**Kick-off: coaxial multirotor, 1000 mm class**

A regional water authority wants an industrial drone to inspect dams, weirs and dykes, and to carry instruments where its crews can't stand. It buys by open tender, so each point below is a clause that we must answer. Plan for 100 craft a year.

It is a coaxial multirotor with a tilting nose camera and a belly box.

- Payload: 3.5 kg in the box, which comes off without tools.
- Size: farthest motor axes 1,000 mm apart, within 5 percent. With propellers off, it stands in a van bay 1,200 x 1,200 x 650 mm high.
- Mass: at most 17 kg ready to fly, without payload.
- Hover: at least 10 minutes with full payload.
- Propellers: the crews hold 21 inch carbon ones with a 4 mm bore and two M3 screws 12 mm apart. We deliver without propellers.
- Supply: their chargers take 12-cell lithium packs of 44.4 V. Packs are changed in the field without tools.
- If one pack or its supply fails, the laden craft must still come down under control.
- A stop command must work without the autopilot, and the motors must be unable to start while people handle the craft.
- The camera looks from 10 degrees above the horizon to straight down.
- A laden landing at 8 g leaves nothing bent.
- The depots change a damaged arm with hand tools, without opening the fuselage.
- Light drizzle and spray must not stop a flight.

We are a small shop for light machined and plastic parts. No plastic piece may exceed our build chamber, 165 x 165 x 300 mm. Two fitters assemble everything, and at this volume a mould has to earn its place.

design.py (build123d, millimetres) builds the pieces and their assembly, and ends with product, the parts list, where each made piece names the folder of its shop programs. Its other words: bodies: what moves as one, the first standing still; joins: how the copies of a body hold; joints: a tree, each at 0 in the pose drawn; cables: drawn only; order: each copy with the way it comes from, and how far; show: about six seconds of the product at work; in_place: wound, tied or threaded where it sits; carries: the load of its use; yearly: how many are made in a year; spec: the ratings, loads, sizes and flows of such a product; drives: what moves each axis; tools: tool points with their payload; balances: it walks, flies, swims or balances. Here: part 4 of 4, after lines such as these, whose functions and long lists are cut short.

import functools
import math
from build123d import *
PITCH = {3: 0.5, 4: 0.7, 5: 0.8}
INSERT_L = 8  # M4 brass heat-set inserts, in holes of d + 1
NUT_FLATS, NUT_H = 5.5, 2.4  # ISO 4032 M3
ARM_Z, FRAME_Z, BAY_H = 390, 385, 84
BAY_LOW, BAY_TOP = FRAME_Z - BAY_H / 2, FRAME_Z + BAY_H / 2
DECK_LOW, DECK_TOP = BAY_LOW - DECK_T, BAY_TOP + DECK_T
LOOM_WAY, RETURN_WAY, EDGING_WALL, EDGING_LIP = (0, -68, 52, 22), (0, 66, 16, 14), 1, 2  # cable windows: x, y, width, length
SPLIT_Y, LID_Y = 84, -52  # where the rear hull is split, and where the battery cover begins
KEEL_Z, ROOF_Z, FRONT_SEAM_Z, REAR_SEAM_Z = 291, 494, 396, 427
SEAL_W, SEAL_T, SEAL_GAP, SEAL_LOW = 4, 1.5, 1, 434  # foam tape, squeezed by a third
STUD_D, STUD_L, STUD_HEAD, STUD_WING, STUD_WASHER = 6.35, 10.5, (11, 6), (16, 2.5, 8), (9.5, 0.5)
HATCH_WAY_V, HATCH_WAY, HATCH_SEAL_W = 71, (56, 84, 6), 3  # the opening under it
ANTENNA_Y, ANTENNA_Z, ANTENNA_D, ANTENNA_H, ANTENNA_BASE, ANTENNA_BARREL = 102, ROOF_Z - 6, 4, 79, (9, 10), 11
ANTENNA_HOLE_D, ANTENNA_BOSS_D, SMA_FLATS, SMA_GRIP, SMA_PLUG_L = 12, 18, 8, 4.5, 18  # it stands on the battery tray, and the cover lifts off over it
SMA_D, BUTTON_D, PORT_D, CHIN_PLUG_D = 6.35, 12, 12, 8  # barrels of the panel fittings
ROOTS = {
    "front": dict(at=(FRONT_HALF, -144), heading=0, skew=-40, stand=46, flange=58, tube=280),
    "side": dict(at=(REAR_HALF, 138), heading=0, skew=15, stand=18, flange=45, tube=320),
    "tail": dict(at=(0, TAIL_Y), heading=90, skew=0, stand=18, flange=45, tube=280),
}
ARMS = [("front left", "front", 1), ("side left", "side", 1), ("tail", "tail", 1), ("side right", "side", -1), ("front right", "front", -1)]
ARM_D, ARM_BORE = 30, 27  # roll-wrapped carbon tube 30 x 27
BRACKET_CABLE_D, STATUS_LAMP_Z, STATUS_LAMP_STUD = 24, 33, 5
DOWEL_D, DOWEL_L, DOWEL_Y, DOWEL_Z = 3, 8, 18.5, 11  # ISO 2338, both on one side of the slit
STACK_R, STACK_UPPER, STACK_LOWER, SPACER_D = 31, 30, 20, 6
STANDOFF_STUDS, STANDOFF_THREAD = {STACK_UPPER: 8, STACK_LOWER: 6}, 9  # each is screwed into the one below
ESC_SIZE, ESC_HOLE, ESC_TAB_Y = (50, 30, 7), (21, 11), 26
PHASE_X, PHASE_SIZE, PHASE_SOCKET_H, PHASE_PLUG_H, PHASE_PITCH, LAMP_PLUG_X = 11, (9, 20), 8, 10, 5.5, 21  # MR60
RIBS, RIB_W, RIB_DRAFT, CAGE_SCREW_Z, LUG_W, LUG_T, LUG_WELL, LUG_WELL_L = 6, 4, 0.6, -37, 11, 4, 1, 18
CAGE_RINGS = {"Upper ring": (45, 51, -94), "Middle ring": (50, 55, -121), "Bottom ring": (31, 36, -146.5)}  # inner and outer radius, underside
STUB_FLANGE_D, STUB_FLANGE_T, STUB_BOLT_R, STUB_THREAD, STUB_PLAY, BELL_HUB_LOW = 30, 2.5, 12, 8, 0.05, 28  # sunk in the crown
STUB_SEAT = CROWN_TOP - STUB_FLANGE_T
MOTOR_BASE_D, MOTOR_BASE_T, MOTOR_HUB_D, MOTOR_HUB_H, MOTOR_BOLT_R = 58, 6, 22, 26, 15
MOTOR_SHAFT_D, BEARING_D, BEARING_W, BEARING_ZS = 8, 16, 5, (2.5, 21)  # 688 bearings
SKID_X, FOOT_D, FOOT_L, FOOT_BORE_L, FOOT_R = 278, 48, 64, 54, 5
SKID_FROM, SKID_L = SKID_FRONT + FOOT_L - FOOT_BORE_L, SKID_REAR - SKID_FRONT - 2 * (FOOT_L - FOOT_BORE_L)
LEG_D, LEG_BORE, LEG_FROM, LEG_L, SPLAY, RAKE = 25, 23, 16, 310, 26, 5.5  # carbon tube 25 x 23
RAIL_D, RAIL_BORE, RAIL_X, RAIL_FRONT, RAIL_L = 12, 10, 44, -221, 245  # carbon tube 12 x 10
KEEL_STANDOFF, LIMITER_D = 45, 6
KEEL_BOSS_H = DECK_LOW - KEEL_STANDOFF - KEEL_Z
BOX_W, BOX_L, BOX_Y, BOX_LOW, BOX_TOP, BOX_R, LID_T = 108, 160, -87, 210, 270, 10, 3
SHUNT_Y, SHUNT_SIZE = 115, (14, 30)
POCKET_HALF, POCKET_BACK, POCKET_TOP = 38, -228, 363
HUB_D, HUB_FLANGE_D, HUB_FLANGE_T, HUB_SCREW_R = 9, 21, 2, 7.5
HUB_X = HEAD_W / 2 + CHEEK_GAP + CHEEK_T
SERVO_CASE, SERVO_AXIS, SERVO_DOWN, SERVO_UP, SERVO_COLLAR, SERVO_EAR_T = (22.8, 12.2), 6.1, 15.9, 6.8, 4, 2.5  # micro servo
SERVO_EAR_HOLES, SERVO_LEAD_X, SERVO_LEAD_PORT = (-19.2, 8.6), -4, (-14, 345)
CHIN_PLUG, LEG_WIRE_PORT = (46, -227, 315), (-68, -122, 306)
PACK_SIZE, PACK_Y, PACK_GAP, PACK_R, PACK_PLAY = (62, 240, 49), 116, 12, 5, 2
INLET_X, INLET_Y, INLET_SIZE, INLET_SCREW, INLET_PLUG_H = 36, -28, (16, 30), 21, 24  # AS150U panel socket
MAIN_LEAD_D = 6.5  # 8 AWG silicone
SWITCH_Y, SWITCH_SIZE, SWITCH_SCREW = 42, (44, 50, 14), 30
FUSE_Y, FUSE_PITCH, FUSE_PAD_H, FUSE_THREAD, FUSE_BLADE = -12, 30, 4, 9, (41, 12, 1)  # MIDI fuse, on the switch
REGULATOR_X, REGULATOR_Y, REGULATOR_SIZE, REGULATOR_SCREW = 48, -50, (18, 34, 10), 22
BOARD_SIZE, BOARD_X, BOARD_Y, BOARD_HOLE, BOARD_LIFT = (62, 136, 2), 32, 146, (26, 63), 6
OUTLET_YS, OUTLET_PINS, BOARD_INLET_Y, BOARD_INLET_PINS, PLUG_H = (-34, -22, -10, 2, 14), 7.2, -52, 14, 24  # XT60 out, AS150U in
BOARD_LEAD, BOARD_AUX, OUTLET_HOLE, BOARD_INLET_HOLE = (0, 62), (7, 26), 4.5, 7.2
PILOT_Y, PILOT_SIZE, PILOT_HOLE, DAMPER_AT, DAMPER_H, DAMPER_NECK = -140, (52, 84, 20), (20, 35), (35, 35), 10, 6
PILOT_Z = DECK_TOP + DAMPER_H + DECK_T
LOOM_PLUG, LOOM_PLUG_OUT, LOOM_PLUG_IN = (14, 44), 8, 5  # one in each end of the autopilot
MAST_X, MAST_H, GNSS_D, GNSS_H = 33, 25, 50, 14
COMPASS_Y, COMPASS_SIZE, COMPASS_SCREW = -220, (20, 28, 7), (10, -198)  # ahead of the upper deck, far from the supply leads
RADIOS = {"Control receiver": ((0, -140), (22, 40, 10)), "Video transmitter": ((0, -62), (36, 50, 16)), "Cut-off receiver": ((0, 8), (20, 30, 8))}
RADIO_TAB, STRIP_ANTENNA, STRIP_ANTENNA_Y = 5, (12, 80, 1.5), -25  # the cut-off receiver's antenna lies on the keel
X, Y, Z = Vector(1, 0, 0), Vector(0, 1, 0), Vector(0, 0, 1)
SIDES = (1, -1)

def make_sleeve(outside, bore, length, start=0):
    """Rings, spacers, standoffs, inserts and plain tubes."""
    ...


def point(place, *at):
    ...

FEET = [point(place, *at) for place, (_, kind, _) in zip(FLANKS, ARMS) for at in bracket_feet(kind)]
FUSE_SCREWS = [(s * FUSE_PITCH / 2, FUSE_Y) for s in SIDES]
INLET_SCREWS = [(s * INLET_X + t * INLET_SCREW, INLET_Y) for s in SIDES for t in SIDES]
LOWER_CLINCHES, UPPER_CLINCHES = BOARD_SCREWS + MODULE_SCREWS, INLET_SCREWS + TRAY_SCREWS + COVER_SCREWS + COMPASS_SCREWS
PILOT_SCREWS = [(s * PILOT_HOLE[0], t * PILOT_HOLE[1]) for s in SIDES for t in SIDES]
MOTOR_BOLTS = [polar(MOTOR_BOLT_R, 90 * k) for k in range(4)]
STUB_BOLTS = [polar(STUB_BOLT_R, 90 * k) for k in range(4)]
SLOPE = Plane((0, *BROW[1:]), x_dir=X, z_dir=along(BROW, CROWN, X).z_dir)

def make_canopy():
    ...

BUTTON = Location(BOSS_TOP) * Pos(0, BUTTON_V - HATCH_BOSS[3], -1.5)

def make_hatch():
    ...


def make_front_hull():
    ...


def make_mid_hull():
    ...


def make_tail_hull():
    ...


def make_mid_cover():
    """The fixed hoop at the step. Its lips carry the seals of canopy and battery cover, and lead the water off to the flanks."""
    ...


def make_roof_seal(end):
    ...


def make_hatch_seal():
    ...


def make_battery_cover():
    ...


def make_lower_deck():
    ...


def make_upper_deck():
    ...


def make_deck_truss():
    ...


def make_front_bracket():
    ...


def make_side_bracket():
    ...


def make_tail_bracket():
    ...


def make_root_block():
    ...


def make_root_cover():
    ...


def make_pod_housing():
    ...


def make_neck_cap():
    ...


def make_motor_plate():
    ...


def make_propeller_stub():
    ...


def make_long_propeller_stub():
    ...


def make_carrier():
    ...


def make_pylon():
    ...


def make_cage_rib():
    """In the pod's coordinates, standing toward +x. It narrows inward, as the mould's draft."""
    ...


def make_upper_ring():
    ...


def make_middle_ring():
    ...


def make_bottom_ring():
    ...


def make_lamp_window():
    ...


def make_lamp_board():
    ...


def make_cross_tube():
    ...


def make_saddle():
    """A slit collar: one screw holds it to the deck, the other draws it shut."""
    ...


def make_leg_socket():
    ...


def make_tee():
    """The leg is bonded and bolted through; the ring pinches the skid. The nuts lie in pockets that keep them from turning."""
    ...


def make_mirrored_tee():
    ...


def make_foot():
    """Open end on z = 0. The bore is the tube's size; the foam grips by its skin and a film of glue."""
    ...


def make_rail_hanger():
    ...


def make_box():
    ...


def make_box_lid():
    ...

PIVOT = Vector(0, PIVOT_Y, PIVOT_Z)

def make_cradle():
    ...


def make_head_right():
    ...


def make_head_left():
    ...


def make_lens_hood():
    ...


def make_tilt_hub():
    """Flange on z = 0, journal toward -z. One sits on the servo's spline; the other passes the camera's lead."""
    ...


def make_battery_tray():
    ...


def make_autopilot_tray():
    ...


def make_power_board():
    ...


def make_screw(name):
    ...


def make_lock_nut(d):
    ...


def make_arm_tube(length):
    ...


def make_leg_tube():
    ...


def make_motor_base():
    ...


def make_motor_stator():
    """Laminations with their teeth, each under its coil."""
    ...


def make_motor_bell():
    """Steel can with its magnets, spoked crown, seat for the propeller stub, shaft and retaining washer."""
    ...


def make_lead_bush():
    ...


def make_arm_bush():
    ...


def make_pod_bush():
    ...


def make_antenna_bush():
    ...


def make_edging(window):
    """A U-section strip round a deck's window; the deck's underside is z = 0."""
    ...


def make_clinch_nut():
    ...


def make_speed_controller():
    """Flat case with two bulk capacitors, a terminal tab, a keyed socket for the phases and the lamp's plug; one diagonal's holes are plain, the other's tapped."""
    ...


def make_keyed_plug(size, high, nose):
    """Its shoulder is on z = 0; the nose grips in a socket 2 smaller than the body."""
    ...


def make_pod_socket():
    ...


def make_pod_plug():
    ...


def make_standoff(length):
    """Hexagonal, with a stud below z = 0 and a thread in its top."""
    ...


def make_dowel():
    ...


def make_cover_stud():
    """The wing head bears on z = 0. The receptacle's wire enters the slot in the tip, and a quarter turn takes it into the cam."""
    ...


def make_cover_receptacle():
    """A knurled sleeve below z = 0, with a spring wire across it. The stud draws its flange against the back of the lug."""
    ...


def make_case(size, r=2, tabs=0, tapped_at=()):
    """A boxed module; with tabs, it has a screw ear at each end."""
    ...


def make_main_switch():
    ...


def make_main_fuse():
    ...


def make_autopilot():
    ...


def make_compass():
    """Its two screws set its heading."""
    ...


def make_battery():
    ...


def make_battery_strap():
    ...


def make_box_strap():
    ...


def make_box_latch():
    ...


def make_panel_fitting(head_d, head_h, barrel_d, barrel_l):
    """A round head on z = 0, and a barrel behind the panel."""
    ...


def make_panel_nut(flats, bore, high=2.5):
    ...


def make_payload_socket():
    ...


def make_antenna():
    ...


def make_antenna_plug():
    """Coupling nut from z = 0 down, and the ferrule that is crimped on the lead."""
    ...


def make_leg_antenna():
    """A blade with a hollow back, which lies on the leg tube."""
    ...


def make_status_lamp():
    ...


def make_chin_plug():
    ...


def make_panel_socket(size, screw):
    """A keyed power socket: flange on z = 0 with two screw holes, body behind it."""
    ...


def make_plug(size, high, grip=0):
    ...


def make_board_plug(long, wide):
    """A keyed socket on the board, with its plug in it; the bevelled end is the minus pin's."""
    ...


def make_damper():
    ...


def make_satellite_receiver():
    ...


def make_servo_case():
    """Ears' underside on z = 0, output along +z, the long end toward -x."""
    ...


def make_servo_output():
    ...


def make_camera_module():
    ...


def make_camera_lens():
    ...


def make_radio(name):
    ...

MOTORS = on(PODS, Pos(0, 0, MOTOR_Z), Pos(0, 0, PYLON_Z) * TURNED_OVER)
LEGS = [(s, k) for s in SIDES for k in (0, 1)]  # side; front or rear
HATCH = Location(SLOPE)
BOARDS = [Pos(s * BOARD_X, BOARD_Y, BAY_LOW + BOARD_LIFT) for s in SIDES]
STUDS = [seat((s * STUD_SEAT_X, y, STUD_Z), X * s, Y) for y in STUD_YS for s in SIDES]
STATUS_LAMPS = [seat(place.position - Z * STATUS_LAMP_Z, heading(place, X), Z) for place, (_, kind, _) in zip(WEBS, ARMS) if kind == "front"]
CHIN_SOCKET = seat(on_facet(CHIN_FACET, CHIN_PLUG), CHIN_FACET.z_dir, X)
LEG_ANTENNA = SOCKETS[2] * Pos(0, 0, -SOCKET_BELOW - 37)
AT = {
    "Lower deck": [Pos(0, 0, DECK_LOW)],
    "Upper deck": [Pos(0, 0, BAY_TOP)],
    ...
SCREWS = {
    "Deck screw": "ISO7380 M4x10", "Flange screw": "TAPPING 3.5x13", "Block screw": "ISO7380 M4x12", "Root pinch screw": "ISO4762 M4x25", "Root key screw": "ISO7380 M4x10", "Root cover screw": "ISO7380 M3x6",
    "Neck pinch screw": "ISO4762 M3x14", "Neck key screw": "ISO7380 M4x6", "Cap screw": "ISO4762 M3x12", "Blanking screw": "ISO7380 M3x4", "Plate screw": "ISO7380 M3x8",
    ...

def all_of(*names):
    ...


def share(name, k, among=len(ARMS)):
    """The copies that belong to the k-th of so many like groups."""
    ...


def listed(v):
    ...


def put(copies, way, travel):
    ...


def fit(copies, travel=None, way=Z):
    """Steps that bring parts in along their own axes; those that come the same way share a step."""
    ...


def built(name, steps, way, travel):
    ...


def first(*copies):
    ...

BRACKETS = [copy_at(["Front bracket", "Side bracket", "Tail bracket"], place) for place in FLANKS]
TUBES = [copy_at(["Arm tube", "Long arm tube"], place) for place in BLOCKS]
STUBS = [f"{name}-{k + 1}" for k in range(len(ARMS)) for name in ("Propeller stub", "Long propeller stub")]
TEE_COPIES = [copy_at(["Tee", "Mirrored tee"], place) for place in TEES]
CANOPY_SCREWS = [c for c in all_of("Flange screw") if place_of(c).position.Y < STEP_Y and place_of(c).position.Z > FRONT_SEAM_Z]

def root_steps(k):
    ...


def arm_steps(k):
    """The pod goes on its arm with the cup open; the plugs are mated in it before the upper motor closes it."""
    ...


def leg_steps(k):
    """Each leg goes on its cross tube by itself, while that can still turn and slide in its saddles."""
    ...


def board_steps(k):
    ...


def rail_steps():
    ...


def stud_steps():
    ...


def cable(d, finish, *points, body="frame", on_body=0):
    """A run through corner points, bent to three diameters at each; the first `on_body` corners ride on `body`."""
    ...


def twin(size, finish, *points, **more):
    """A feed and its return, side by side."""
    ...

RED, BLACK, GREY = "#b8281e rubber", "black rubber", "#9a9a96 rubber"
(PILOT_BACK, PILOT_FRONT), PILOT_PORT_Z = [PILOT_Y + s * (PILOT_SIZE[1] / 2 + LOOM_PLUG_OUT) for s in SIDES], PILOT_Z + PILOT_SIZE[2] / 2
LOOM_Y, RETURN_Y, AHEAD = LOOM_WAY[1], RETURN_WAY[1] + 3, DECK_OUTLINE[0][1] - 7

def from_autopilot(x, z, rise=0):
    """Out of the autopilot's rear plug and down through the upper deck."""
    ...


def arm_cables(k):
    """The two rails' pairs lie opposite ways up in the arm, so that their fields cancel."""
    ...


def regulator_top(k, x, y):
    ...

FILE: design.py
def supply_cables(k):
    """Feed and return run side by side, with the feed outboard on both rails, so that the two fields cancel at the compass."""
    s, switch_front, switch_top = SIDES[k], SWITCH_Y - SWITCH_SIZE[1] / 2, BAY_LOW + SWITCH_SIZE[2]
    plug, pack_front, runs = DECK_TOP + INLET_PLUG_H, PACK_Y - PACK_SIZE[1] / 2, []
    for pole, finish in zip(SIDES, (RED, BLACK)):
        pin, close = s * (INLET_X + pole * BOARD_INLET_PINS / 2), s * (INLET_X + pole * (MAIN_LEAD_D / 2 + 0.5))
        inlet, arch = point(BOARDS[k], pole * BOARD_INLET_PINS / 2, BOARD_INLET_Y, BOARD_SIZE[2] + PLUG_H), Z * (26 + 3.5 * pole)
        runs += [cable(MAIN_LEAD_D, finish, (close, pack_front, plug + 21), (pin, INLET_Y, plug + 21), (pin, INLET_Y, plug)),
                 cable(MAIN_LEAD_D, finish, (pin, INLET_Y, DECK_TOP - 16), (close, INLET_Y, BAY_LOW + 8), (close, switch_front, BAY_LOW + 8)),
                 cable(MAIN_LEAD_D, finish, (close, SWITCH_Y + 8, switch_top), Vector(close, SWITCH_Y + 8, inlet.Z) + arch, inlet + arch, inlet)]
    lead, aux = [point(BOARDS[k], *at, BOARD_SIZE[2]) for at in (BOARD_LEAD, BOARD_AUX)]
    control, cut_off, lamp = Vector(s * (INLET_X - SWITCH_SIZE[0] / 2 + 4), SWITCH_Y, switch_top), radio_top("Cut-off receiver", 8) + X * s * 5, regulator_top(k, -4, -12)
    return [
        *runs,
        cable(3, GREY, (s * 3, SHUNT_Y - SHUNT_SIZE[1] / 2, KEEL_Z + 12), (s * 3, RETURN_Y, KEEL_Z + 12), (s * 3, RETURN_Y, switch_top + 14), control + (0, 8, 14), control + Y * 8),
        cable(3, GREY, cut_off, cut_off + Z * 26, control + Z * 20, control),
        cable(3, GREY, *from_autopilot(s * 18, BAY_TOP - 30), control + (0, 16, 40), control + Y * 16),
        cable(3, GREY, *from_autopilot(s * 14, BAY_TOP - 12), (s * 14, BOARD_Y, BAY_TOP - 12), (lead.X, lead.Y, BAY_TOP - 12), lead),
        *twin(2, GREY, aux, aux + Z * 34, (s * 55, BOARD_Y - 20, aux.Z + 34), (s * 55, INLET_Y, aux.Z + 34), regulator_top(k, 2, 8) + Z * 32, regulator_top(k, 2, 8)),
        cable(2, RED, lamp, lamp + Z * 12, point(STATUS_LAMPS[k], 12, 0, -80), point(STATUS_LAMPS[k], 0, 0, -30), point(STATUS_LAMPS[k], 0, 0, -STATUS_LAMP_STUD)),
    ]


def radio_top(name, dy=0):
    (x, y), size = RADIOS[name]
    return Vector(x, y + dy, BAY_LOW + size[2])


def avionics_cables():
    button, hub, port = HATCH * BUTTON, PIVOT + X * (HUB_X + HUB_FLANGE_T), Vector(LEG_WIRE_PORT)
    servo_port, video = Vector(SERVO_LEAD_PORT[0], POCKET_BACK, SERVO_LEAD_PORT[1]), radio_top("Video transmitter", 14) + X * 12
    puck_z, compass, cut_off = PILOT_Z + MAST_H + 7, Vector(0, COMPASS_Y + 6, DECK_TOP + COMPASS_SIZE[2]), radio_top("Cut-off receiver")
    strip = point(AT["Cut-off antenna"][0], 0, STRIP_ANTENNA[1] / 2 - 5, STRIP_ANTENNA[2])
    video_feed, servo_feed, servo_pulse = regulator_top(0, -2, -3), regulator_top(1, 3, -8), regulator_top(1, -4, 0)
    return [
        *twin(2, GREY, *from_autopilot(-20, BAY_TOP - 40, -4), radio_top("Control receiver") + Z * 28, radio_top("Control receiver")),
        cable(2.5, GREY, *from_autopilot(0, radio_top("Video transmitter").Z, -5)),
        cable(2, GREY, *from_autopilot(-11, BAY_TOP - 46, -4), servo_pulse + Z * 24, servo_pulse),
        *twin(2, GREY, video_feed, video_feed + Z * 18, video + (0, -8, 12), video - Y * 8),
        cable(2.5, BLACK, (0, PILOT_BACK, PILOT_PORT_Z + 5), (0, PILOT_BACK + 10, PILOT_PORT_Z + 5), (0, PILOT_BACK + 10, puck_z), (0, PILOT_Y + GNSS_D / 2, puck_z)),
        cable(2, BLACK, compass, (0, compass.Y, PILOT_PORT_Z), (0, PILOT_FRONT, PILOT_PORT_Z)),
        cable(2.5, BLACK, video, (video.X, video.Y, BAY_TOP - 10), (0, ANTENNA_Y, BAY_TOP - 10), point(AT["Antenna plug"][0], 0, 0, -SMA_PLUG_L)),
        cable(2, GREY, point(button, 3, 0, -18), point(button, 3, 0, -30), (18, AHEAD - 16, BAY_TOP - 8), (18, AHEAD, PILOT_PORT_Z), (18, PILOT_FRONT, PILOT_PORT_Z)),
        cable(2, GREY, point(button, -3, 0, -18), point(button, -3, 0, -45), (-3, cut_off.Y - 8, BAY_LOW + 38), cut_off + (-3, -8, 0)),
        cable(1.4, BLACK, cut_off, cut_off + Z * 12, (0, RETURN_Y, cut_off.Z + 12), (0, RETURN_Y, KEEL_Z + 12), strip + Z * 9, strip),
        cable(1.8, BLACK, radio_top("Control receiver", -12), radio_top("Control receiver", -12) + Z * 14, (8, -187, BAY_LOW + 24), (8, -187, port.Z), port + X * 30, port - X * 25, point(LEG_ANTENNA, -19, 0, 52), point(LEG_ANTENNA, -19, 0, 36)),
        cable(1.4, BLACK, PIVOT + (9.5, -12, 0), PIVOT + (14.2, -12, 0), PIVOT + X * 14.2, hub, body="camera", on_body=3),
        cable(3, GREY, hub, hub + X * 12, hub + (14, -18, -22), hub + (14, -14, -52), point(CHIN_SOCKET, 0, 0, 34), point(CHIN_SOCKET, 0, 0, 13)),
        cable(3, GREY, point(CHIN_SOCKET, 0, 0, -3), point(CHIN_SOCKET, 0, 0, -16), (25, AHEAD, BAY_LOW + 30), radio_top("Video transmitter", -14) + Z * 14, radio_top("Video transmitter", -14)),
        *twin(1.8, GREY, PIVOT + (SERVO_LEAD_X, 0, -SERVO_AXIS), PIVOT + (SERVO_LEAD_X, 0, -39), PIVOT + (-40, -10, -43), PIVOT + (-86, -18, -52), PIVOT + (-68, -14, -28), PIVOT + (-44, 8, -31),
              servo_port + (0, -8, -40), servo_port - Y * 9, (servo_port.X, AHEAD - 4, servo_port.Z), (servo_port.X, AHEAD + 20, BAY_LOW + 28), servo_feed + Z * 18, servo_feed, body="camera", on_body=2),
    ]


def thread(d, start, end, male=False, pitch=None):
    return {"male": male, "d": d, "pitch": pitch or PITCH[d], "from": listed(start), "to": listed(end)}


def made(name, material, finish):
    return {name: {"folder": name.lower().replace(" ", "_"), "material": material, "finish": finish}}


def bought(what, material, finish, grams, **more):
    return {"bought": what, "material": material, "finish": finish, "grams": grams, **more}


def standoff(length, finish, grams):
    threads = [thread(3, Z * length, Z * (length - STANDOFF_THREAD)), thread(3, Z * 0, Z * -STANDOFF_STUDS[length], True)]
    return bought(f"aluminium hexagon standoff M3 x {length}, male-female, 5.5 across flats", "aluminium", finish, grams, threads=threads)


def foam_tape(width, length):
    return bought(f"self-adhesive closed-cell EPDM foam tape {width} x {SEAL_T}, {length} long", "foam", "black rubber", round(1.5e-4 * width * SEAL_T * length, 1))


def carbon_tube(d, bore, length, drilled=""):
    return bought(f"roll-wrapped carbon fibre tube {d} x {bore}, {length} long{drilled}", "carbon fibre", "#2b2d30 plastic", round(1.55e-3 * math.pi / 4 * (d * d - bore * bore) * length))


ALU, HARD_ALU = "aluminium 6061-T6", "aluminium 7075-T6"
HULL_GREY, GUNMETAL, JET, NYLON_BLACK = "#74777b paint", "#45484c anodised aluminium", "#1b1c1e anodised aluminium", "#202124 plastic"
MOTOR = "brushless outrunner motor 6014, 170 KV, 44 V 900 W, 25 A peak"
SERVO_NAME = "hobby servo micro 13 g, metal gears, 0.18 N m"
CAMERA_NAME = "camera module 19 x 19 with lens, 5 V 1 W"
BUTTON_NAME = "flush stainless push button, 12 mm barrel, 14 mm bezel, momentary, 2 A"
ANTENNA_NAME = "whip antenna 5.8 GHz on an SMA bulkhead"
SOCKET_NAME = "panel feed-through 12 mm with dust cap"  # for a payload's own lead
STRAP_NAME = "cam-buckle strap 7 mm, 400 N"
ROTORS = [f"{name} {level} rotor" for name, _, _ in ARMS for level in ("upper", "lower")]
SENSES = [1 if (k // 2 + k) % 2 else -1 for k in range(len(ROTORS))]  # the two of a pod turn against each other


if __name__ == "__main__":
    assembly = Compound(children=[
        *[place * make_lower_deck() for place in AT["Lower deck"]],  # Lower deck
        *[place * make_upper_deck() for place in AT["Upper deck"]],  # Upper deck
        *[place * make_clinch_nut() for place in AT["Clinch nut"]],  # Clinch nut
        *[place * make_edging(RETURN_WAY) for place in AT["Return edging"]],  # Return edging
        *[place * make_edging(LOOM_WAY) for place in AT["Loom edging"]],  # Loom edging
        *[place * make_deck_truss() for place in AT["Deck truss"]],  # Deck truss
        *[place * make_screw(SCREWS["Deck screw"]) for place in AT["Deck screw"]],  # Deck screw
        *[place * make_front_bracket() for place in AT["Front bracket"]],  # Front bracket
        *[place * make_side_bracket() for place in AT["Side bracket"]],  # Side bracket
        *[place * make_tail_bracket() for place in AT["Tail bracket"]],  # Tail bracket
        *[place * make_screw(SCREWS["Flange screw"]) for place in AT["Flange screw"]],  # Flange screw
        *[place * make_root_block() for place in AT["Root block"]],  # Root block
        *[place * make_dowel() for place in AT["Root dowel"]],  # Root dowel
        *[place * make_screw(SCREWS["Block screw"]) for place in AT["Block screw"]],  # Block screw
        *[place * make_screw(SCREWS["Root pinch screw"]) for place in AT["Root pinch screw"]],  # Root pinch screw
        *[place * make_screw(SCREWS["Root key screw"]) for place in AT["Root key screw"]],  # Root key screw
        *[place * make_root_cover() for place in AT["Root cover"]],  # Root cover
        *[place * make_screw(SCREWS["Root cover screw"]) for place in AT["Root cover screw"]],  # Root cover screw
        *[place * make_arm_bush() for place in AT["Arm bush"]],  # Arm bush
        *[place * make_status_lamp() for place in AT["Status lamp"]],  # Status lamp
        *[place * make_arm_tube(ROOTS["front"]["tube"]) for place in AT["Arm tube"]],  # Arm tube
        *[place * make_arm_tube(ROOTS["side"]["tube"]) for place in AT["Long arm tube"]],  # Long arm tube
        *[place * make_pod_housing() for place in AT["Pod housing"]],  # Pod housing
        *[place * make_screw(SCREWS["Neck pinch screw"]) for place in AT["Neck pinch screw"]],  # Neck pinch screw
        *[place * make_screw(SCREWS["Neck key screw"]) for place in AT["Neck key screw"]],  # Neck key screw
        *[place * make_neck_cap() for place in AT["Neck cap"]],  # Neck cap
        *[place * make_screw(SCREWS["Cap screw"]) for place in AT["Cap screw"]],  # Cap screw
        *[place * make_screw(SCREWS["Blanking screw"]) for place in AT["Blanking screw"]],  # Blanking screw
        *[place * make_lamp_board() for place in AT["Lamp board"]],  # Lamp board
        *[place * make_lamp_window() for place in AT["Lamp window"]],  # Lamp window
        *[place * make_motor_plate() for place in AT["Motor plate"]],  # Motor plate
        *[place * make_screw(SCREWS["Plate screw"]) for place in AT["Plate screw"]],  # Plate screw
        *[place * make_motor_base() for place in AT["Motor base"]],  # Motor base
        *[place * make_motor_stator() for place in AT["Motor stator"]],  # Motor stator
        *[place * make_sleeve(BEARING_D, MOTOR_SHAFT_D, BEARING_W) for place in AT["Motor bearing"]],  # Motor bearing
        *[place * make_motor_bell() for place in AT["Motor bell"]],  # Motor bell
        *[place * make_propeller_stub() for place in AT["Propeller stub"]],  # Propeller stub
        *[place * make_long_propeller_stub() for place in AT["Long propeller stub"]],  # Long propeller stub
        *[place * make_screw(SCREWS["Stub screw"]) for place in AT["Stub screw"]],  # Stub screw
        *[place * make_lead_bush() for place in AT["Lead bush"]],  # Lead bush
        *[place * make_screw(SCREWS["Upper motor screw"]) for place in AT["Upper motor screw"]],  # Upper motor screw
        *[place * make_screw(SCREWS["Lower motor screw"]) for place in AT["Lower motor screw"]],  # Lower motor screw
        *[place * make_screw(SCREWS["Stack screw"]) for place in AT["Stack screw"]],  # Stack screw
        *[place * make_standoff(STACK_UPPER) for place in AT["Upper spacer"]],  # Upper spacer
        *[place * make_standoff(STACK_LOWER) for place in AT["Lower spacer"]],  # Lower spacer
        *[place * make_carrier() for place in AT["Carrier"]],  # Carrier
        *[place * make_speed_controller() for place in AT["Speed controller"]],  # Speed controller
        *[place * make_keyed_plug(PHASE_SIZE, PHASE_PLUG_H, PHASE_SOCKET_H - 2) for place in AT["Phase plug"]],  # Phase plug
        *[place * make_pod_bush() for place in AT["Pod bush"]],  # Pod bush
        *[place * make_pod_socket() for place in AT["Pod socket"]],  # Pod socket
        *[place * make_pod_plug() for place in AT["Pod plug"]],  # Pod plug
        *[place * make_screw(SCREWS["Controller screw"]) for place in AT["Controller screw"]],  # Controller screw
        *[place * make_pylon() for place in AT["Pylon"]],  # Pylon
        *[place * make_cage_rib() for place in AT["Cage rib"]],  # Cage rib
        *[place * make_upper_ring() for place in AT["Upper ring"]],  # Upper ring
        *[place * make_middle_ring() for place in AT["Middle ring"]],  # Middle ring
        *[place * make_bottom_ring() for place in AT["Bottom ring"]],  # Bottom ring
        *[place * make_screw(SCREWS["Cage screw"]) for place in AT["Cage screw"]],  # Cage screw
        *[place * make_canopy() for place in AT["Canopy"]],  # Canopy
        *[place * make_front_hull() for place in AT["Front hull"]],  # Front hull
        *[place * make_mid_hull() for place in AT["Mid hull"]],  # Mid hull
        *[place * make_tail_hull() for place in AT["Tail hull"]],  # Tail hull
        *[place * make_mid_cover() for place in AT["Mid cover"]],  # Mid cover
        *[place * make_battery_cover() for place in AT["Battery cover"]],  # Battery cover
        *[place * make_hatch() for place in AT["Hatch"]],  # Hatch
        *[place * make_roof_seal("front") for place in AT["Canopy seal"]],  # Canopy seal
        *[place * make_roof_seal("rear") for place in AT["Cover seal"]],  # Cover seal
        *[place * make_hatch_seal() for place in AT["Hatch seal"]],  # Hatch seal
        *[place * make_screw(SCREWS["Hatch screw"]) for place in AT["Hatch screw"]],  # Hatch screw
        *[place * make_panel_fitting(14, 1.5, BUTTON_D, 18) for place in AT["Arming button"]],  # Arming button
        *[place * make_panel_nut(14, BUTTON_D) for place in AT["Button nut"]],  # Button nut
        *[place * make_cover_stud() for place in AT["Cover stud"]],  # Cover stud
        *[place * make_sleeve(STUD_WASHER[0], STUD_D, STUD_WASHER[1]) for place in AT["Stud washer"]],  # Stud washer
        *[place * make_cover_receptacle() for place in AT["Cover receptacle"]],  # Cover receptacle
        *[place * make_screw(SCREWS["Cover screw"]) for place in AT["Cover screw"]],  # Cover screw
        *[place * make_antenna() for place in AT["Antenna"]],  # Antenna
        *[place * make_panel_nut(SMA_FLATS, SMA_D) for place in AT["Antenna nut"]],  # Antenna nut
        *[place * make_antenna_plug() for place in AT["Antenna plug"]],  # Antenna plug
        *[place * make_antenna_bush() for place in AT["Antenna bush"]],  # Antenna bush
        *[place * make_saddle() for place in AT["Saddle"]],  # Saddle
        *[place * make_screw(SCREWS["Saddle screw"]) for place in AT["Saddle screw"]],  # Saddle screw
        *[place * make_screw(SCREWS["Truss screw"]) for place in AT["Truss screw"]],  # Truss screw
        *[place * make_cross_tube() for place in AT["Cross tube"]],  # Cross tube
        *[place * make_leg_socket() for place in AT["Leg socket"]],  # Leg socket
        *[place * make_screw(SCREWS["Socket bolt"]) for place in AT["Socket bolt"]],  # Socket bolt
        *[place * make_lock_nut(4) for place in AT["Socket nut"]],  # Socket nut
        *[place * make_leg_tube() for place in AT["Leg tube"]],  # Leg tube
        *[place * make_tee() for place in AT["Tee"]],  # Tee
        *[place * make_mirrored_tee() for place in AT["Mirrored tee"]],  # Mirrored tee
        *[place * make_screw(SCREWS["Tee screw"]) for place in AT["Tee screw"]],  # Tee screw
        *[place * make_panel_nut(NUT_FLATS, 3, NUT_H) for place in AT["Tee nut"]],  # Tee nut
        *[place * make_sleeve(LEG_D, LEG_BORE, SKID_L, SKID_FROM) for place in AT["Skid tube"]],  # Skid tube
        *[place * make_screw(SCREWS["Skid screw"]) for place in AT["Skid screw"]],  # Skid screw
        *[place * make_panel_nut(NUT_FLATS, 3, NUT_H) for place in AT["Skid nut"]],  # Skid nut
        *[place * make_foot() for place in AT["Foot"]],  # Foot
        *[place * make_leg_antenna() for place in AT["Leg antenna"]],  # Leg antenna
        *[place * make_sleeve(8, 4, KEEL_STANDOFF) for place in AT["Keel standoff"]],  # Keel standoff
        *[place * make_screw(SCREWS["Standoff screw"]) for place in AT["Standoff screw"]],  # Standoff screw
        *[place * make_sleeve(LIMITER_D, 4.4, KEEL_BOSS_H) for place in AT["Keel limiter"]],  # Keel limiter
        *[place * make_screw(SCREWS["Keel screw"]) for place in AT["Keel screw"]],  # Keel screw
        *[place * make_rail_hanger() for place in AT["Rail hanger"]],  # Rail hanger
        *[place * make_screw(SCREWS["Hanger screw"]) for place in AT["Hanger screw"]],  # Hanger screw
        *[place * make_screw(SCREWS["Cradle hanger screw"]) for place in AT["Cradle hanger screw"]],  # Cradle hanger screw
        *[place * make_sleeve(5, 4, INSERT_L, -INSERT_L) for place in AT["Cradle insert"]],  # Cradle insert
        *[place * make_sleeve(RAIL_D, RAIL_BORE, RAIL_L) for place in AT["Belly rail"]],  # Belly rail
        *[place * make_box() for place in AT["Box"]],  # Box
        *[place * make_box_lid() for place in AT["Box lid"]],  # Box lid
        *[place * make_box_strap() for place in AT["Box strap"]],  # Box strap
        *[place * make_box_latch() for place in AT["Box latch"]],  # Box latch
        *[place * make_payload_socket() for place in AT["Payload socket"]],  # Payload socket
        *[place * make_panel_nut(15, PORT_D) for place in AT["Payload socket nut"]],  # Payload socket nut
        *[place * make_cradle() for place in AT["Cradle"]],  # Cradle
        *[place * make_screw(SCREWS["Cradle screw"]) for place in AT["Cradle screw"]],  # Cradle screw
        *[place * make_head_left() for place in AT["Head left"]],  # Head left
        *[place * make_head_right() for place in AT["Head right"]],  # Head right
        *[place * make_screw(SCREWS["Head screw"]) for place in AT["Head screw"]],  # Head screw
        *[place * make_lens_hood() for place in AT["Lens hood"]],  # Lens hood
        *[place * make_camera_module() for place in AT["Camera module"]],  # Camera module
        *[place * make_camera_lens() for place in AT["Camera lens"]],  # Camera lens
        *[place * make_servo_case() for place in AT["Servo case"]],  # Servo case
        *[place * make_servo_output() for place in AT["Servo output"]],  # Servo output
        *[place * make_screw(SCREWS["Servo screw"]) for place in AT["Servo screw"]],  # Servo screw
        *[place * make_tilt_hub() for place in AT["Tilt hub"]],  # Tilt hub
        *[place * make_screw(SCREWS["Hub screw"]) for place in AT["Hub screw"]],  # Hub screw
        *[place * make_chin_plug() for place in AT["Chin plug"]],  # Chin plug
        *[place * make_battery_tray() for place in AT["Battery tray"]],  # Battery tray
        *[place * make_screw(SCREWS["Tray screw"]) for place in AT["Tray screw"]],  # Tray screw
        *[place * make_battery() for place in AT["Battery"]],  # Battery
        *[place * make_battery_strap() for place in AT["Battery strap"]],  # Battery strap
        *[place * make_panel_socket(INLET_SIZE, INLET_SCREW) for place in AT["Battery socket"]],  # Battery socket
        *[place * make_plug(INLET_SIZE, INLET_PLUG_H) for place in AT["Battery plug"]],  # Battery plug
        *[place * make_screw(SCREWS["Module screw"]) for place in AT["Module screw"]],  # Module screw
        *[place * make_main_switch() for place in AT["Main switch"]],  # Main switch
        *[place * make_main_fuse() for place in AT["Main fuse"]],  # Main fuse
        *[place * make_screw(SCREWS["Fuse screw"]) for place in AT["Fuse screw"]],  # Fuse screw
        *[place * make_case(REGULATOR_SIZE, tabs=REGULATOR_SCREW) for place in AT["Accessory regulator"]],  # Accessory regulator
        *[place * make_panel_socket(SHUNT_SIZE, SHUNT_SIZE[1] / 2 + 6) for place in AT["Shunt socket"]],  # Shunt socket
        *[place * make_plug(SHUNT_SIZE, 24, 36) for place in AT["Shunt plug"]],  # Shunt plug
        *[place * make_screw(SCREWS["Shunt screw"]) for place in AT["Shunt screw"]],  # Shunt screw
        *[place * make_power_board() for place in AT["Power board"]],  # Power board
        *[place * make_sleeve(SPACER_D, 3.2, BOARD_LIFT) for place in AT["Board spacer"]],  # Board spacer
        *[place * make_screw(SCREWS["Board screw"]) for place in AT["Board screw"]],  # Board screw
        *[place * make_board_plug(*INLET_SIZE[::-1]) for place in AT["Board inlet"]],  # Board inlet
        *[place * make_board_plug(16, 8) for place in AT["Board outlet"]],  # Board outlet
        *[place * make_damper() for place in AT["Damper"]],  # Damper
        *[place * make_autopilot_tray() for place in AT["Autopilot tray"]],  # Autopilot tray
        *[place * make_autopilot() for place in AT["Autopilot"]],  # Autopilot
        *[place * make_keyed_plug(LOOM_PLUG, LOOM_PLUG_OUT, LOOM_PLUG_IN) for place in AT["Loom plug"]],  # Loom plug
        *[place * make_screw(SCREWS["Autopilot screw"]) for place in AT["Autopilot screw"]],  # Autopilot screw
        *[place * make_sleeve(SPACER_D, 3, MAST_H) for place in AT["Receiver mast"]],  # Receiver mast
        *[place * make_screw(SCREWS["Mast screw"]) for place in AT["Mast screw"]],  # Mast screw
        *[place * make_satellite_receiver() for place in AT["Satellite receiver"]],  # Satellite receiver
        *[place * make_compass() for place in AT["Compass"]],  # Compass
        *[place * make_screw(SCREWS["Compass screw"]) for place in AT["Compass screw"]],  # Compass screw
        *[place * make_radio("Control receiver") for place in AT["Control receiver"]],  # Control receiver
        *[place * make_radio("Video transmitter") for place in AT["Video transmitter"]],  # Video transmitter
        *[place * make_radio("Cut-off receiver") for place in AT["Cut-off receiver"]],  # Cut-off receiver
        *[place * make_case(STRIP_ANTENNA, 1) for place in AT["Cut-off antenna"]],  # Cut-off antenna
    ])

product = {
    "name": "Coaxial multirotor, 1000 mm class",
    "yearly": 100,
    "pieces": {
        **{k: v for name in ("Cross tube", *CAGE_RINGS) for k, v in made(name, HARD_ALU, JET).items()},
        **{k: v for name in ("Lower deck", "Upper deck", "Autopilot tray", "Front bracket", "Side bracket", "Tail bracket", "Carrier", "Pylon") for k, v in made(name, ALU, JET).items()},
        **{k: v for name in ("Saddle", "Deck truss", "Rail hanger") for k, v in made(name, ALU, "aluminium").items()},
        **{k: v for name in ("Root block", "Root cover", "Pod housing", "Lens hood", "Propeller stub", "Long propeller stub") for k, v in made(name, ALU, GUNMETAL).items()},
        **{k: v for name in ("Canopy", "Front hull", "Mid hull", "Tail hull", "Mid cover", "Battery cover", "Hatch") for k, v in made(name, "PA12", HULL_GREY).items()},
        **{k: v for name in ("Tee", "Mirrored tee", "Cradle", "Head left", "Head right", "Box", "Box lid", "Battery tray") for k, v in made(name, "PA12", NYLON_BLACK).items()},
        **made("Cage rib", "PA6-GF30", NYLON_BLACK), **made("Neck cap", "PA12", "#45484c paint"), **made("Leg socket", ALU, "#26272a anodised aluminium"), **made("Tilt hub", "acetal (POM)", NYLON_BLACK), **made("Motor plate", HARD_ALU, "#b5532a anodised aluminium"),
        **made("Lamp window", "PC", "#b9b4b0 plastic"), **made("Foot", "foam", "#34353a rubber"), **made("Power board", "FR4", "green plastic"), **made("Lamp board", "FR4", "white plastic"),
        **{name: {"bought": size, "finish": "blackened steel"} for name, size in SCREWS.items()},
        **{name: {"bought": SCREWS[name], "finish": "stainless steel"} for name in ("Flange screw", "Socket bolt", "Tee screw", "Skid screw", "Fuse screw", "Compass screw")},
        **{name: {"bought": SCREWS[name], "finish": "#c0392b paint"} for name in ("Blanking screw", "Cage screw")},
        "Socket nut": {"bought": "ISO10511 M4"}, "Tee nut": {"bought": "ISO4032 M3"}, "Skid nut": {"bought": "ISO4032 M3"}, "Clinch nut": {"bought": "CLINCH M3"},
        "Root dowel": {"bought": f"ISO2338 {DOWEL_D}x{DOWEL_L}"}, "Cradle insert": {"bought": f"INSERT M4x{INSERT_L}"},
        "Cover stud": bought("quarter-turn wing stud 6.35 mm", "stainless steel 304", "blackened steel", 5),
        "Stud washer": bought("retaining washer for a 6.35 mm quarter-turn stud", "PA6", "black plastic", 0.1),
        "Cover receptacle": bought("flanged, knurled press-in receptacle for a 6.35 mm quarter-turn stud", "stainless steel 304", "stainless steel", 2.2),
        "Canopy seal": foam_tape(SEAL_W, 235), "Cover seal": foam_tape(SEAL_W, 255), "Hatch seal": foam_tape(HATCH_SEAL_W, 280),
        "Arm tube": carbon_tube(ARM_D, ARM_BORE, ROOTS["front"]["tube"], ", drilled"),
        "Long arm tube": carbon_tube(ARM_D, ARM_BORE, ROOTS["side"]["tube"], ", drilled"),
        "Leg tube": carbon_tube(LEG_D, LEG_BORE, LEG_L, ", drilled"),
        "Skid tube": carbon_tube(LEG_D, LEG_BORE, SKID_L),
        "Belly rail": carbon_tube(RAIL_D, RAIL_BORE, RAIL_L),
        "Motor base": bought(MOTOR, "aluminium", JET, 38, threads=[thread(4, at, at + Z * MOTOR_BASE_T) for at in MOTOR_BOLTS]),
        "Motor stator": bought(MOTOR, "copper on silicon steel", "copper", 118),
        "Motor bearing": bought(MOTOR, "bearing steel", "stainless steel", 4),  # 688ZZ

        "Motor bell": bought(MOTOR, "aluminium, steel and neodymium", "#26272a paint", 91, threads=[thread(3, at + Z * STUB_SEAT, at + Z * BELL_HUB_LOW) for at in STUB_BOLTS]),
        "Lead bush": bought("silicone cable bush for an 8 mm hole", "silicone", "black rubber", 0.1),
        "Arm bush": bought("silicone cable bush for a 24 mm hole", "silicone", "black rubber", 0.8),
        "Pod bush": bought("silicone cable bush for an 18 mm hole", "silicone", "black rubber", 0.6),
        "Antenna bush": bought("silicone cable bush for a 12 mm hole", "silicone", "black rubber", 0.4),
        "Return edging": bought("edge protector strip for 2 mm sheet, 55 long", "rubber EPDM", "black rubber", 0.6),
        "Loom edging": bought("edge protector strip for 2 mm sheet, 140 long", "rubber EPDM", "black rubber", 1.4),
        "Keel limiter": bought(f"compression limiter for M4, {LIMITER_D} x {KEEL_BOSS_H:g}", "aluminium", "aluminium", 0.2),
        "Speed controller": bought("brushless speed controller, 12 cells 40 A, field-oriented with adjustable current limit, opto-isolated pulse input, potted, 5 V lamp output", "aluminium", "#2e3033 paint", 42,
                                   threads=[thread(3, (s * ESC_HOLE[0], -s * ESC_HOLE[1], 0), (s * ESC_HOLE[0], -s * ESC_HOLE[1], ESC_SIZE[2])) for s in SIDES]),
        "Phase plug": bought("MR60 plug, 3 poles, 30 A", "PA6", "#e0b020 plastic", 3.5),
        "Pod socket": bought("keyed round socket 14 mm, 2 power poles of 30 A and 2 signal poles", "PA6", "black plastic", 4),
        "Pod plug": bought("keyed round plug 14 mm, 2 power poles of 30 A and 2 signal poles", "PA6", "black plastic", 3.5),
        "Upper spacer": standoff(STACK_UPPER, JET, 2.1),
        "Lower spacer": standoff(STACK_LOWER, GUNMETAL, 1.4),
        "Board spacer": bought(f"aluminium round spacer M3 x {BOARD_LIFT}, plain, outside 6", "aluminium", "aluminium", 0.3),
        "Keel standoff": bought(f"aluminium round spacer M4 x {KEEL_STANDOFF}, threaded, outside 8", "aluminium", "aluminium", 4.8, threads=[thread(4, Z * 0, Z * KEEL_STANDOFF)]),
        "Receiver mast": bought(f"aluminium round spacer M3 x {MAST_H}, threaded, outside 6", "aluminium", "aluminium", 1.5, threads=[thread(3, Z * 0, Z * MAST_H)]),
        "Status lamp": bought("LED status lamp 5 V 0.3 W on an M4 stud", "polycarbonate", "#4f9d9a plastic", 3.5, threads=[thread(4, Z * 0, Z * -STATUS_LAMP_STUD, True)]),
        "Arming button": bought(BUTTON_NAME, "stainless steel 304", "stainless steel", 5.8, threads=[thread(BUTTON_D, Z * 0, Z * -12, True, 0.75)]),
        "Button nut": bought(BUTTON_NAME, "brass", "nickel", 1.1, threads=[thread(BUTTON_D, Z * 0, Z * 2.5, False, 0.75)]),
        "Antenna": bought(ANTENNA_NAME, "brass", "stainless steel", 6, threads=[thread(SMA_D, Z * 0, Z * -ANTENNA_BARREL, True, 0.706)]),  # 1/4-36 UNS
        "Antenna nut": bought(ANTENNA_NAME, "brass", "brass", 0.5, threads=[thread(SMA_D, Z * 0, Z * 2.5, False, 0.706)]),
        "Antenna plug": bought("SMA crimp plug for RG316", "brass", "brass", 2.8, threads=[thread(SMA_D, Z * 0, Z * -SMA_GRIP, False, 0.706)]),
        "Leg antenna": bought("blade antenna 2.4 GHz for a 25 mm tube", "ABS", "black plastic", 5),
        "Box strap": bought(STRAP_NAME, "fabric", "black rubber", 4),
        "Box latch": bought(STRAP_NAME, "acetal", "#d23a24 plastic", 1),
        "Payload socket": bought(SOCKET_NAME, "PA6", "#38393c plastic", 6, threads=[thread(PORT_D, Z * 0, Z * -10, True, 1)]),
        "Payload socket nut": bought(SOCKET_NAME, "PA6", "black plastic", 0.4, threads=[thread(PORT_D, Z * 0, Z * 2.5, False, 1)]),
        "Camera module": bought(CAMERA_NAME, "aluminium", "black plastic", 9),
        "Camera lens": bought(CAMERA_NAME, "glass", "#6e1622 plastic", 0.5),
        "Servo case": bought(SERVO_NAME, "PA6-GF30", "black plastic", 12.7),
        "Servo output": bought(SERVO_NAME, "brass", "brass", 0.7),
        "Chin plug": bought("panel plug 8 mm, 4 poles", "PA6", "#d8482a plastic", 3),  # a socket glued in the hull and the camera's plug in it; one piece
        "Battery": bought("lithium polymer battery 12S 44.4 V 7 Ah, 20 C, with protection board and thermistor", "lithium polymer", "#24427a plastic", 1580),
        "Battery strap": bought("hook-and-loop battery strap 20 mm", "fabric", "black rubber", 8),
        "Battery socket": bought("AS150U panel socket, 150 A", "PA6", "black plastic", 18),
        "Battery plug": bought("AS150U anti-spark plug, 150 A", "PA6", "black plastic", 17),
        "Main switch": bought("solid-state power switch 58 V 150 A with precharge, current sensor and fuse pads", "aluminium", "#2e3033 paint", 45,
                              threads=[thread(5, (x, y, SWITCH_SIZE[2] + FUSE_PAD_H), (x, y, SWITCH_SIZE[2] + FUSE_PAD_H - FUSE_THREAD)) for x, y in FUSE_SCREWS]),
        "Main fuse": bought("MIDI bolt-down fuse 150 A 58 V", "PBT-GF30", "black plastic", 4),
        "Accessory regulator": bought("step-down regulator 60 V to 5 V 3 A, current-limited, with buffered servo output", "aluminium", "#2e3033 paint", 12),
        "Shunt socket": bought("panel socket for a two-pole shorting plug, 2 x 5 A", "PA6", "black plastic", 9),
        "Shunt plug": bought("two-pole shorting plug with pull handle, 2 x 5 A", "PA6", "#5a1c18 plastic", 12),
        "Board inlet": bought("AS150U board socket with its plug, 150 A", "PA6", "black plastic", 28),  # the plug pulls out of the soldered socket; one piece
        "Board outlet": bought("XT60 board socket with its plug, 30 A", "PA6", "#e0b020 plastic", 6.5),  # likewise
        "Damper": bought("rubber damping ball for 6 mm holes", "silicone", "#3060b0 rubber", 1.1),
        "Autopilot": bought("autopilot with gyroscopes, accelerometers, barometer and card slot, 5 V 3 W", "aluminium", "#d9742a paint", 80, threads=[thread(3, (x, y, 0), (x, y, 6)) for x, y in PILOT_SCREWS]),
        "Loom plug": bought("keyed 40-pole crimp plug, 2 mm pitch, 3 A", "PBT-GF30", "black plastic", 4),
        "Satellite receiver": bought("satellite receiver, 5 V 1 W", "ABS", "white plastic", 30),
        "Compass": bought("three-axis compass module, 5 V 0.2 W", "ABS", "black plastic", 6),
        "Cut-off receiver": bought("radio cut-off receiver 868 MHz, programmable, with two latching outputs and a current input for each, 5 V 0.3 W", "ABS", "#b8281e plastic", 8),
        "Cut-off antenna": bought("self-adhesive strip antenna 868 MHz", "ABS", "black plastic", 2),
        "Control receiver": bought("control receiver with telemetry 2.4 GHz, 5 V 0.5 W", "ABS", "black plastic", 14),
        "Video transmitter": bought("video transmitter 5.8 GHz, 5 V 3 W", "aluminium", "aluminium", 42),
    },
    "bodies": {
        "frame": ["Lower deck-1"],
        **{name: [f"Motor bell-{k + 1}", STUBS[k], *share("Stub screw", k, len(MOTORS))] for k, name in enumerate(ROTORS)},
        "camera": all_of("Head left", "Head right", "Head screw", "Lens hood", "Camera module", "Camera lens", "Servo case", "Servo screw"),
    },
    "joins": [
        *[[f"{name}-{k + 1}", tube, "clamp"] for k, tube in enumerate(TUBES) for name in ("Root block", "Pod housing")],
        *[[f"{name}-{k + 1}", f"Pod housing-{k + 1}", "glue"] for k in range(len(ARMS)) for name in ("Lamp board", "Lamp window")],
        *[[rib, f"{ring}-{k // RIBS + 1}", "glue"] for k, rib in enumerate(all_of("Cage rib")) for ring in CAGE_RINGS],
        *[[bush, f"{'Pylon' if k % 2 else 'Motor plate'}-{k // 2 + 1}", "press"] for k, bush in enumerate(all_of("Lead bush"))],
        *[[bush, bracket, "press"] for bush, bracket in zip(all_of("Arm bush"), BRACKETS)],
        *[[dowel, f"Root block-{k // 2 + 1}", "press"] for k, dowel in enumerate(all_of("Root dowel"))],
        *[[bush, held, "press"] for k, bush in enumerate(all_of("Pod bush")) for held in (f"Pod housing-{k // 2 + 1}", f"Pod socket-{k + 1}")],
        *[[nut, "Lower deck-1" if k < len(LOWER_CLINCHES) else "Upper deck-1", "press"] for k, nut in enumerate(all_of("Clinch nut"))],
        ["Return edging-1", "Lower deck-1", "snap"], ["Loom edging-1", "Upper deck-1", "snap"],
        *[[f"Saddle-{k + 1}", f"Cross tube-{k // 2 + 1}", "clamp"] for k in range(4)],
        *[[f"Foot-{k + 1}", f"Skid tube-{k // 2 + 1}", "glue"] for k in range(4)],
        *[[tee, f"Skid tube-{k // 2 + 1}", "clamp"] for k, tee in enumerate(TEE_COPIES)],
        *[[f"Leg tube-{k + 1}", end, "glue"] for k, tee in enumerate(TEE_COPIES) for end in (tee, f"Leg socket-{k + 1}")],
        *[[hanger, f"Belly rail-{k % 2 + 1}", "clamp"] for k, hanger in enumerate(all_of("Rail hanger"))],
        *[[receptacle, "Mid hull-1" if place.position.Y < SPLIT_Y else "Tail hull-1", "press"] for receptacle, place in zip(all_of("Cover receptacle"), STUDS)],  # knurled, and melted in
        *[[stud, receptacle, "snap"] for stud, receptacle in zip(all_of("Cover stud"), all_of("Cover receptacle"))],  # the wire drops into the cam's detent
        ["Canopy seal-1", "Mid cover-1", "glue"], ["Cover seal-1", "Mid cover-1", "glue"], ["Hatch seal-1", "Canopy-1", "glue"], ["Antenna bush-1", "Battery cover-1", "press"],
        *[[insert, "Cradle-1", "press"] for insert in all_of("Cradle insert")],  # knurled, and melted in
        *[[damper, plate, "snap"] for damper in all_of("Damper") for plate in ("Upper deck-1", "Autopilot tray-1")],
        *[[plug, f"Power board-{k + 1}", "solder"] for k in (0, 1) for plug in share("Board inlet", k, 2) + share("Board outlet", k, 2)],
        *[[strap, held, "tie"] for strap in all_of("Battery strap") for held in all_of("Battery", "Upper deck")],  # closed by hook and loop
        *[[strap, held, "tie"] for strap in all_of("Box strap") for held in all_of("Box", "Belly rail")],  # drawn tight through their buckles
        *[[plug, socket, "press"] for plug, socket in zip(all_of("Battery plug", "Shunt plug", "Pod plug", "Phase plug"), all_of("Battery socket", "Shunt socket", "Pod socket", "Speed controller"))],  # held by their sprung pins, and pulled by hand
        *[[plug, "Autopilot-1", "press"] for plug in all_of("Loom plug")],  # likewise
        ["Box-1", "Box lid-1", "snap"], ["Camera lens-1", "Camera module-1", "glue"],
        ["Servo output-1", "Tilt hub-2", "press"], ["Camera module-1", "Lens hood-1", "glue"], ["Lens hood-1", "Head right-1", "glue"],
        ["Chin plug-1", "Front hull-1", "glue"], ["Leg antenna-1", "Leg tube-3", "glue"], ["Cut-off antenna-1", "Mid hull-1", "glue"],
    ],
    "joints": [
        *[{"name": name, "type": "hinge", "on": "frame", "moves": name, "at": listed(place.position), "axis": [0, 0, 1]} for name, place in zip(ROTORS, MOTORS)],
        {"name": "camera tilt", "type": "hinge", "on": "frame", "moves": "camera", "at": listed(PIVOT), "axis": [1, 0, 0], "range": [-15, 90]},
    ],
    "drives": [
        *[{"joint": name, "by": [f"Motor stator-{k + 1}", f"Motor bell-{k + 1}"], "rated": 0.9, "peak": 1.4, "speed": 36000} for k, name in enumerate(ROTORS)],  # 56 mN m an ampere; 6000 rpm
        {"joint": "camera tilt", "by": ["Servo case-1", "Servo output-1"], "rated": 0.06, "peak": 0.18, "speed": 60},
    ],
    "tools": [{"on": "Box-1", "at": [0, BOX_Y, BOX_LOW], "payload_kg": 3.5}],
    "balances": True,  # it flies, once its propellers are fitted
    # With 21 inch propellers (not fitted): 0.9 N m turns one at 3600 rpm for 30 N, 1.4 N m at 4500 rpm for 47 N; all ten lift 400 N, 2.1 times the craft with its payload.
    # Limits: each controller is set to 25 A of phase current (1.4 N m) and 6000 rpm. 21 inch propellers meet the current limit at 4500 rpm; 18 inch ones meet the speed limit first.
    # Upper rail: battery 1, 44.4 V, 140 A -> AS150U (150 A) -> main switch and 150 A fuse -> 8 AWG pair -> power board 1 -> for each arm a 30 A fuse, XT60, 14 AWG pair and pod plug (30 A)
    #   -> upper controller (40 A) -> phase plug (30 A) -> upper motor (25 A peak). It carries 28 A in a laden hover (12 minutes), 100 A at full thrust on a spent pack, and never over 5 x 25 + 2 = 127 A.
    # Lower rail: battery 2, switch 2, fuse 2 and power board 2 feed the five lower controllers and motors in the same way. The rails share no power contact.
    # Stop: the cut-off receiver has a radio link of its own and runs on the switches' standby outputs. Its kill command opens both main switches, and cuts all ten drives without the autopilot;
    #   they close only on its start command, given from outside the rotors after the arming button was pressed. On a lost link each stays as it is until its rail has carried less than 3 A for 5 s; then the receiver opens it.
    # Ground safety: the shunt plug under the keel holds both switches open while it is in. It is pulled before flight, with the rails still dead, and carries no flight current.
    # Flight 5 V: a 3 A regulator on each power board, 5.5 V before its diode -> autopilot (either one carries it) -> satellite receiver, compass and control receiver; 1 A in all, and no lead leaves the hull.
    # Accessory 5 V: a 2 A fuse on each power board -> accessory regulator (3 A). Regulator 1 feeds video transmitter, camera and left status lamp (0.9 A); regulator 2 the tilt servo (0.8 A stall) and right lamp.
    # Signals: ten pulse outputs of the autopilot, one lead to each controller's opto-isolated input, and one more to the servo through regulator 2; each switch reports its rail's current to the autopilot and to the cut-off receiver.
    #   A controller reads its rotor from the phases; the upper one feeds its pod's lamp with 5 V. No brakes, encoders or fans.
    "cables": [*[run for k in range(len(ARMS)) for run in arm_cables(k)], *supply_cables(0), *supply_cables(1), *avionics_cables()],
    "order": [
        first("Lower deck-1"),
        *fit(all_of("Clinch nut")[:len(LOWER_CLINCHES)], 10), put("Return edging-1", Z, 10),
        put(all_of("Deck truss"), Z, 100), *fit(share("Deck screw", 0, 2)[len(FEET):]),
        put(all_of("Saddle", "Keel standoff"), -Z, 30), *fit(all_of("Saddle screw", "Truss screw")[1::2] + all_of("Standoff screw")),
        put(all_of("Board spacer", "Main switch", "Accessory regulator", *RADIOS), Z, 100), *board_steps(0), *board_steps(1),
        *fit(all_of("Board screw") + all_of("Module screw")[len(INLET_SCREWS):]), put(all_of("Main fuse"), Z, 100), *fit(all_of("Fuse screw")),
        *[step for k in range(len(ARMS)) for step in root_steps(k)], *fit(share("Deck screw", 0, 2)[:len(FEET)]),
        *built("upper deck", [
            first("Upper deck-1"), *fit(all_of("Clinch nut")[len(LOWER_CLINCHES):], 10), put(all_of("Loom edging", "Battery socket", "Compass", "Damper"), Z, 30),
            *fit(all_of("Compass screw") + all_of("Module screw")[:len(INLET_SCREWS)]),
            *built("autopilot", [first("Autopilot tray-1"), put(all_of("Autopilot", "Receiver mast"), Z, 10), put("Satellite receiver-1", Z, 10), *fit(all_of("Autopilot screw", "Mast screw"))], Z, 20)], Z, 40),
        *fit(share("Deck screw", 1, 2)), *fit(all_of("Loom plug"), 15),
        *built("nose", [
            first("Front hull-1"), *fit(all_of("Chin plug"), 20),
            *built("camera in its cradle", [
                first("Cradle-1"), *fit(all_of("Cradle insert"), 20),
                *built("camera head", [
                    first("Head right-1"), put(all_of("Servo case", "Servo output"), X, 40), *fit(all_of("Servo screw")),
                    *built("optics", [first("Lens hood-1"), put(all_of("Camera module", "Camera lens"), Y, 20)], X, 40),
                    put("Head left-1", X, 30), *fit(all_of("Head screw"))], -Y, 70),
                *fit(all_of("Tilt hub"), 25), *fit(all_of("Hub screw"))], -Z, 90),
            *fit(all_of("Cradle screw"))], -Z, 130),
        *built("mid hull", [first("Mid hull-1"), *fit(all_of("Cover receptacle")[:2], 15, -Z), put("Cut-off antenna-1", Z, 150)], -Z, 160),
        *built("tail hull", [first("Tail hull-1"), *fit(all_of("Cover receptacle")[2:], 15, -Z), *fit(all_of("Shunt socket"), 25), *fit(all_of("Shunt screw"))], -Z, 160),
        *fit([c for c in all_of("Flange screw") if c not in CANOPY_SCREWS] + all_of("Keel screw")),
        put(all_of("Keel limiter"), -Z, 10), *rail_steps(), *fit(all_of("Hanger screw", "Cradle hanger screw")),
        put(all_of("Cross tube"), X, 280), *[step for k in range(len(LEGS)) for step in leg_steps(k)], put(all_of("Skid tube"), -Y, SKID_L), *fit(all_of("Skid screw")),
        *fit(all_of("Saddle screw", "Truss screw")[::2], BAY_H + 40), *fit(all_of("Foot"), FOOT_L), *fit(all_of("Leg antenna"), 20, -X),  # the saddles are drawn shut with the craft standing level
        *[step for k in range(len(ARMS)) for step in arm_steps(k)],
        *built("battery tray", [first("Battery tray-1"), put("Antenna-1", Z, 15), put("Antenna nut-1", -Z, 65), put("Antenna plug-1", -Z, 65)], Z, 30), *fit(all_of("Tray screw")),
        *built("mid cover", [first("Mid cover-1"), put(all_of("Canopy seal", "Cover seal"), Z, 70)], Z, 80), *fit(all_of("Cover screw")),
        *built("canopy", [first("Canopy-1"), *fit(all_of("Hatch seal"), 15)], Z, 110), *fit(CANOPY_SCREWS),
        *built("hatch", [first("Hatch-1"), *fit(all_of("Arming button"), 25), *fit(all_of("Button nut"), 25, -Z)], SLOPE.z_dir, 40), *fit(all_of("Hatch screw")),
        *fit(all_of("Shunt plug"), 20), put(all_of("Battery"), Z, 140), {"put": all_of("Battery strap"), "in_place": "tied"}, put(all_of("Battery plug"), Z, 70),
        *built("battery cover", [first("Battery cover-1"), put("Antenna bush-1", Z, 15), *fit(all_of("Stud washer"), 10, -Z)], Z, 145), *stud_steps(),
        *built("box", [first("Box-1"), *fit(all_of("Payload socket"), 15), *fit(all_of("Payload socket nut"), 15)], -Z, 40),
        {"put": all_of("Box strap"), "in_place": "tied"}, *fit(all_of("Box latch"), 15),  # each buckle comes sewn to its strap
    ],
    "show": [
        {"move": {name: 360 * sense for name, sense in zip(ROTORS, SENSES)}, "seconds": 1.5},
        {"light": True, "seconds": 0.3},
        *[{"move": {**{name: turn * sense for name, sense in zip(ROTORS, SENSES)}, "camera tilt": tilt}, "seconds": seconds, "steady": True}
          for turn, tilt, seconds in ((1800, 90, 1.8), (3240, -15, 1.9), (3600, 0, 0.5))],
    ],
    "carries": [{"on": ["Box-1"], "newtons": 35}],
    "spec": {"grams": 13000, "volts": 44.4, "watts": 7900,
             "loads": [{"on": f"Pod housing-{k + 1}", "newtons": 80, "way": [0, 0, 1]} for k in range(3)]},  # a pod's full thrust
}
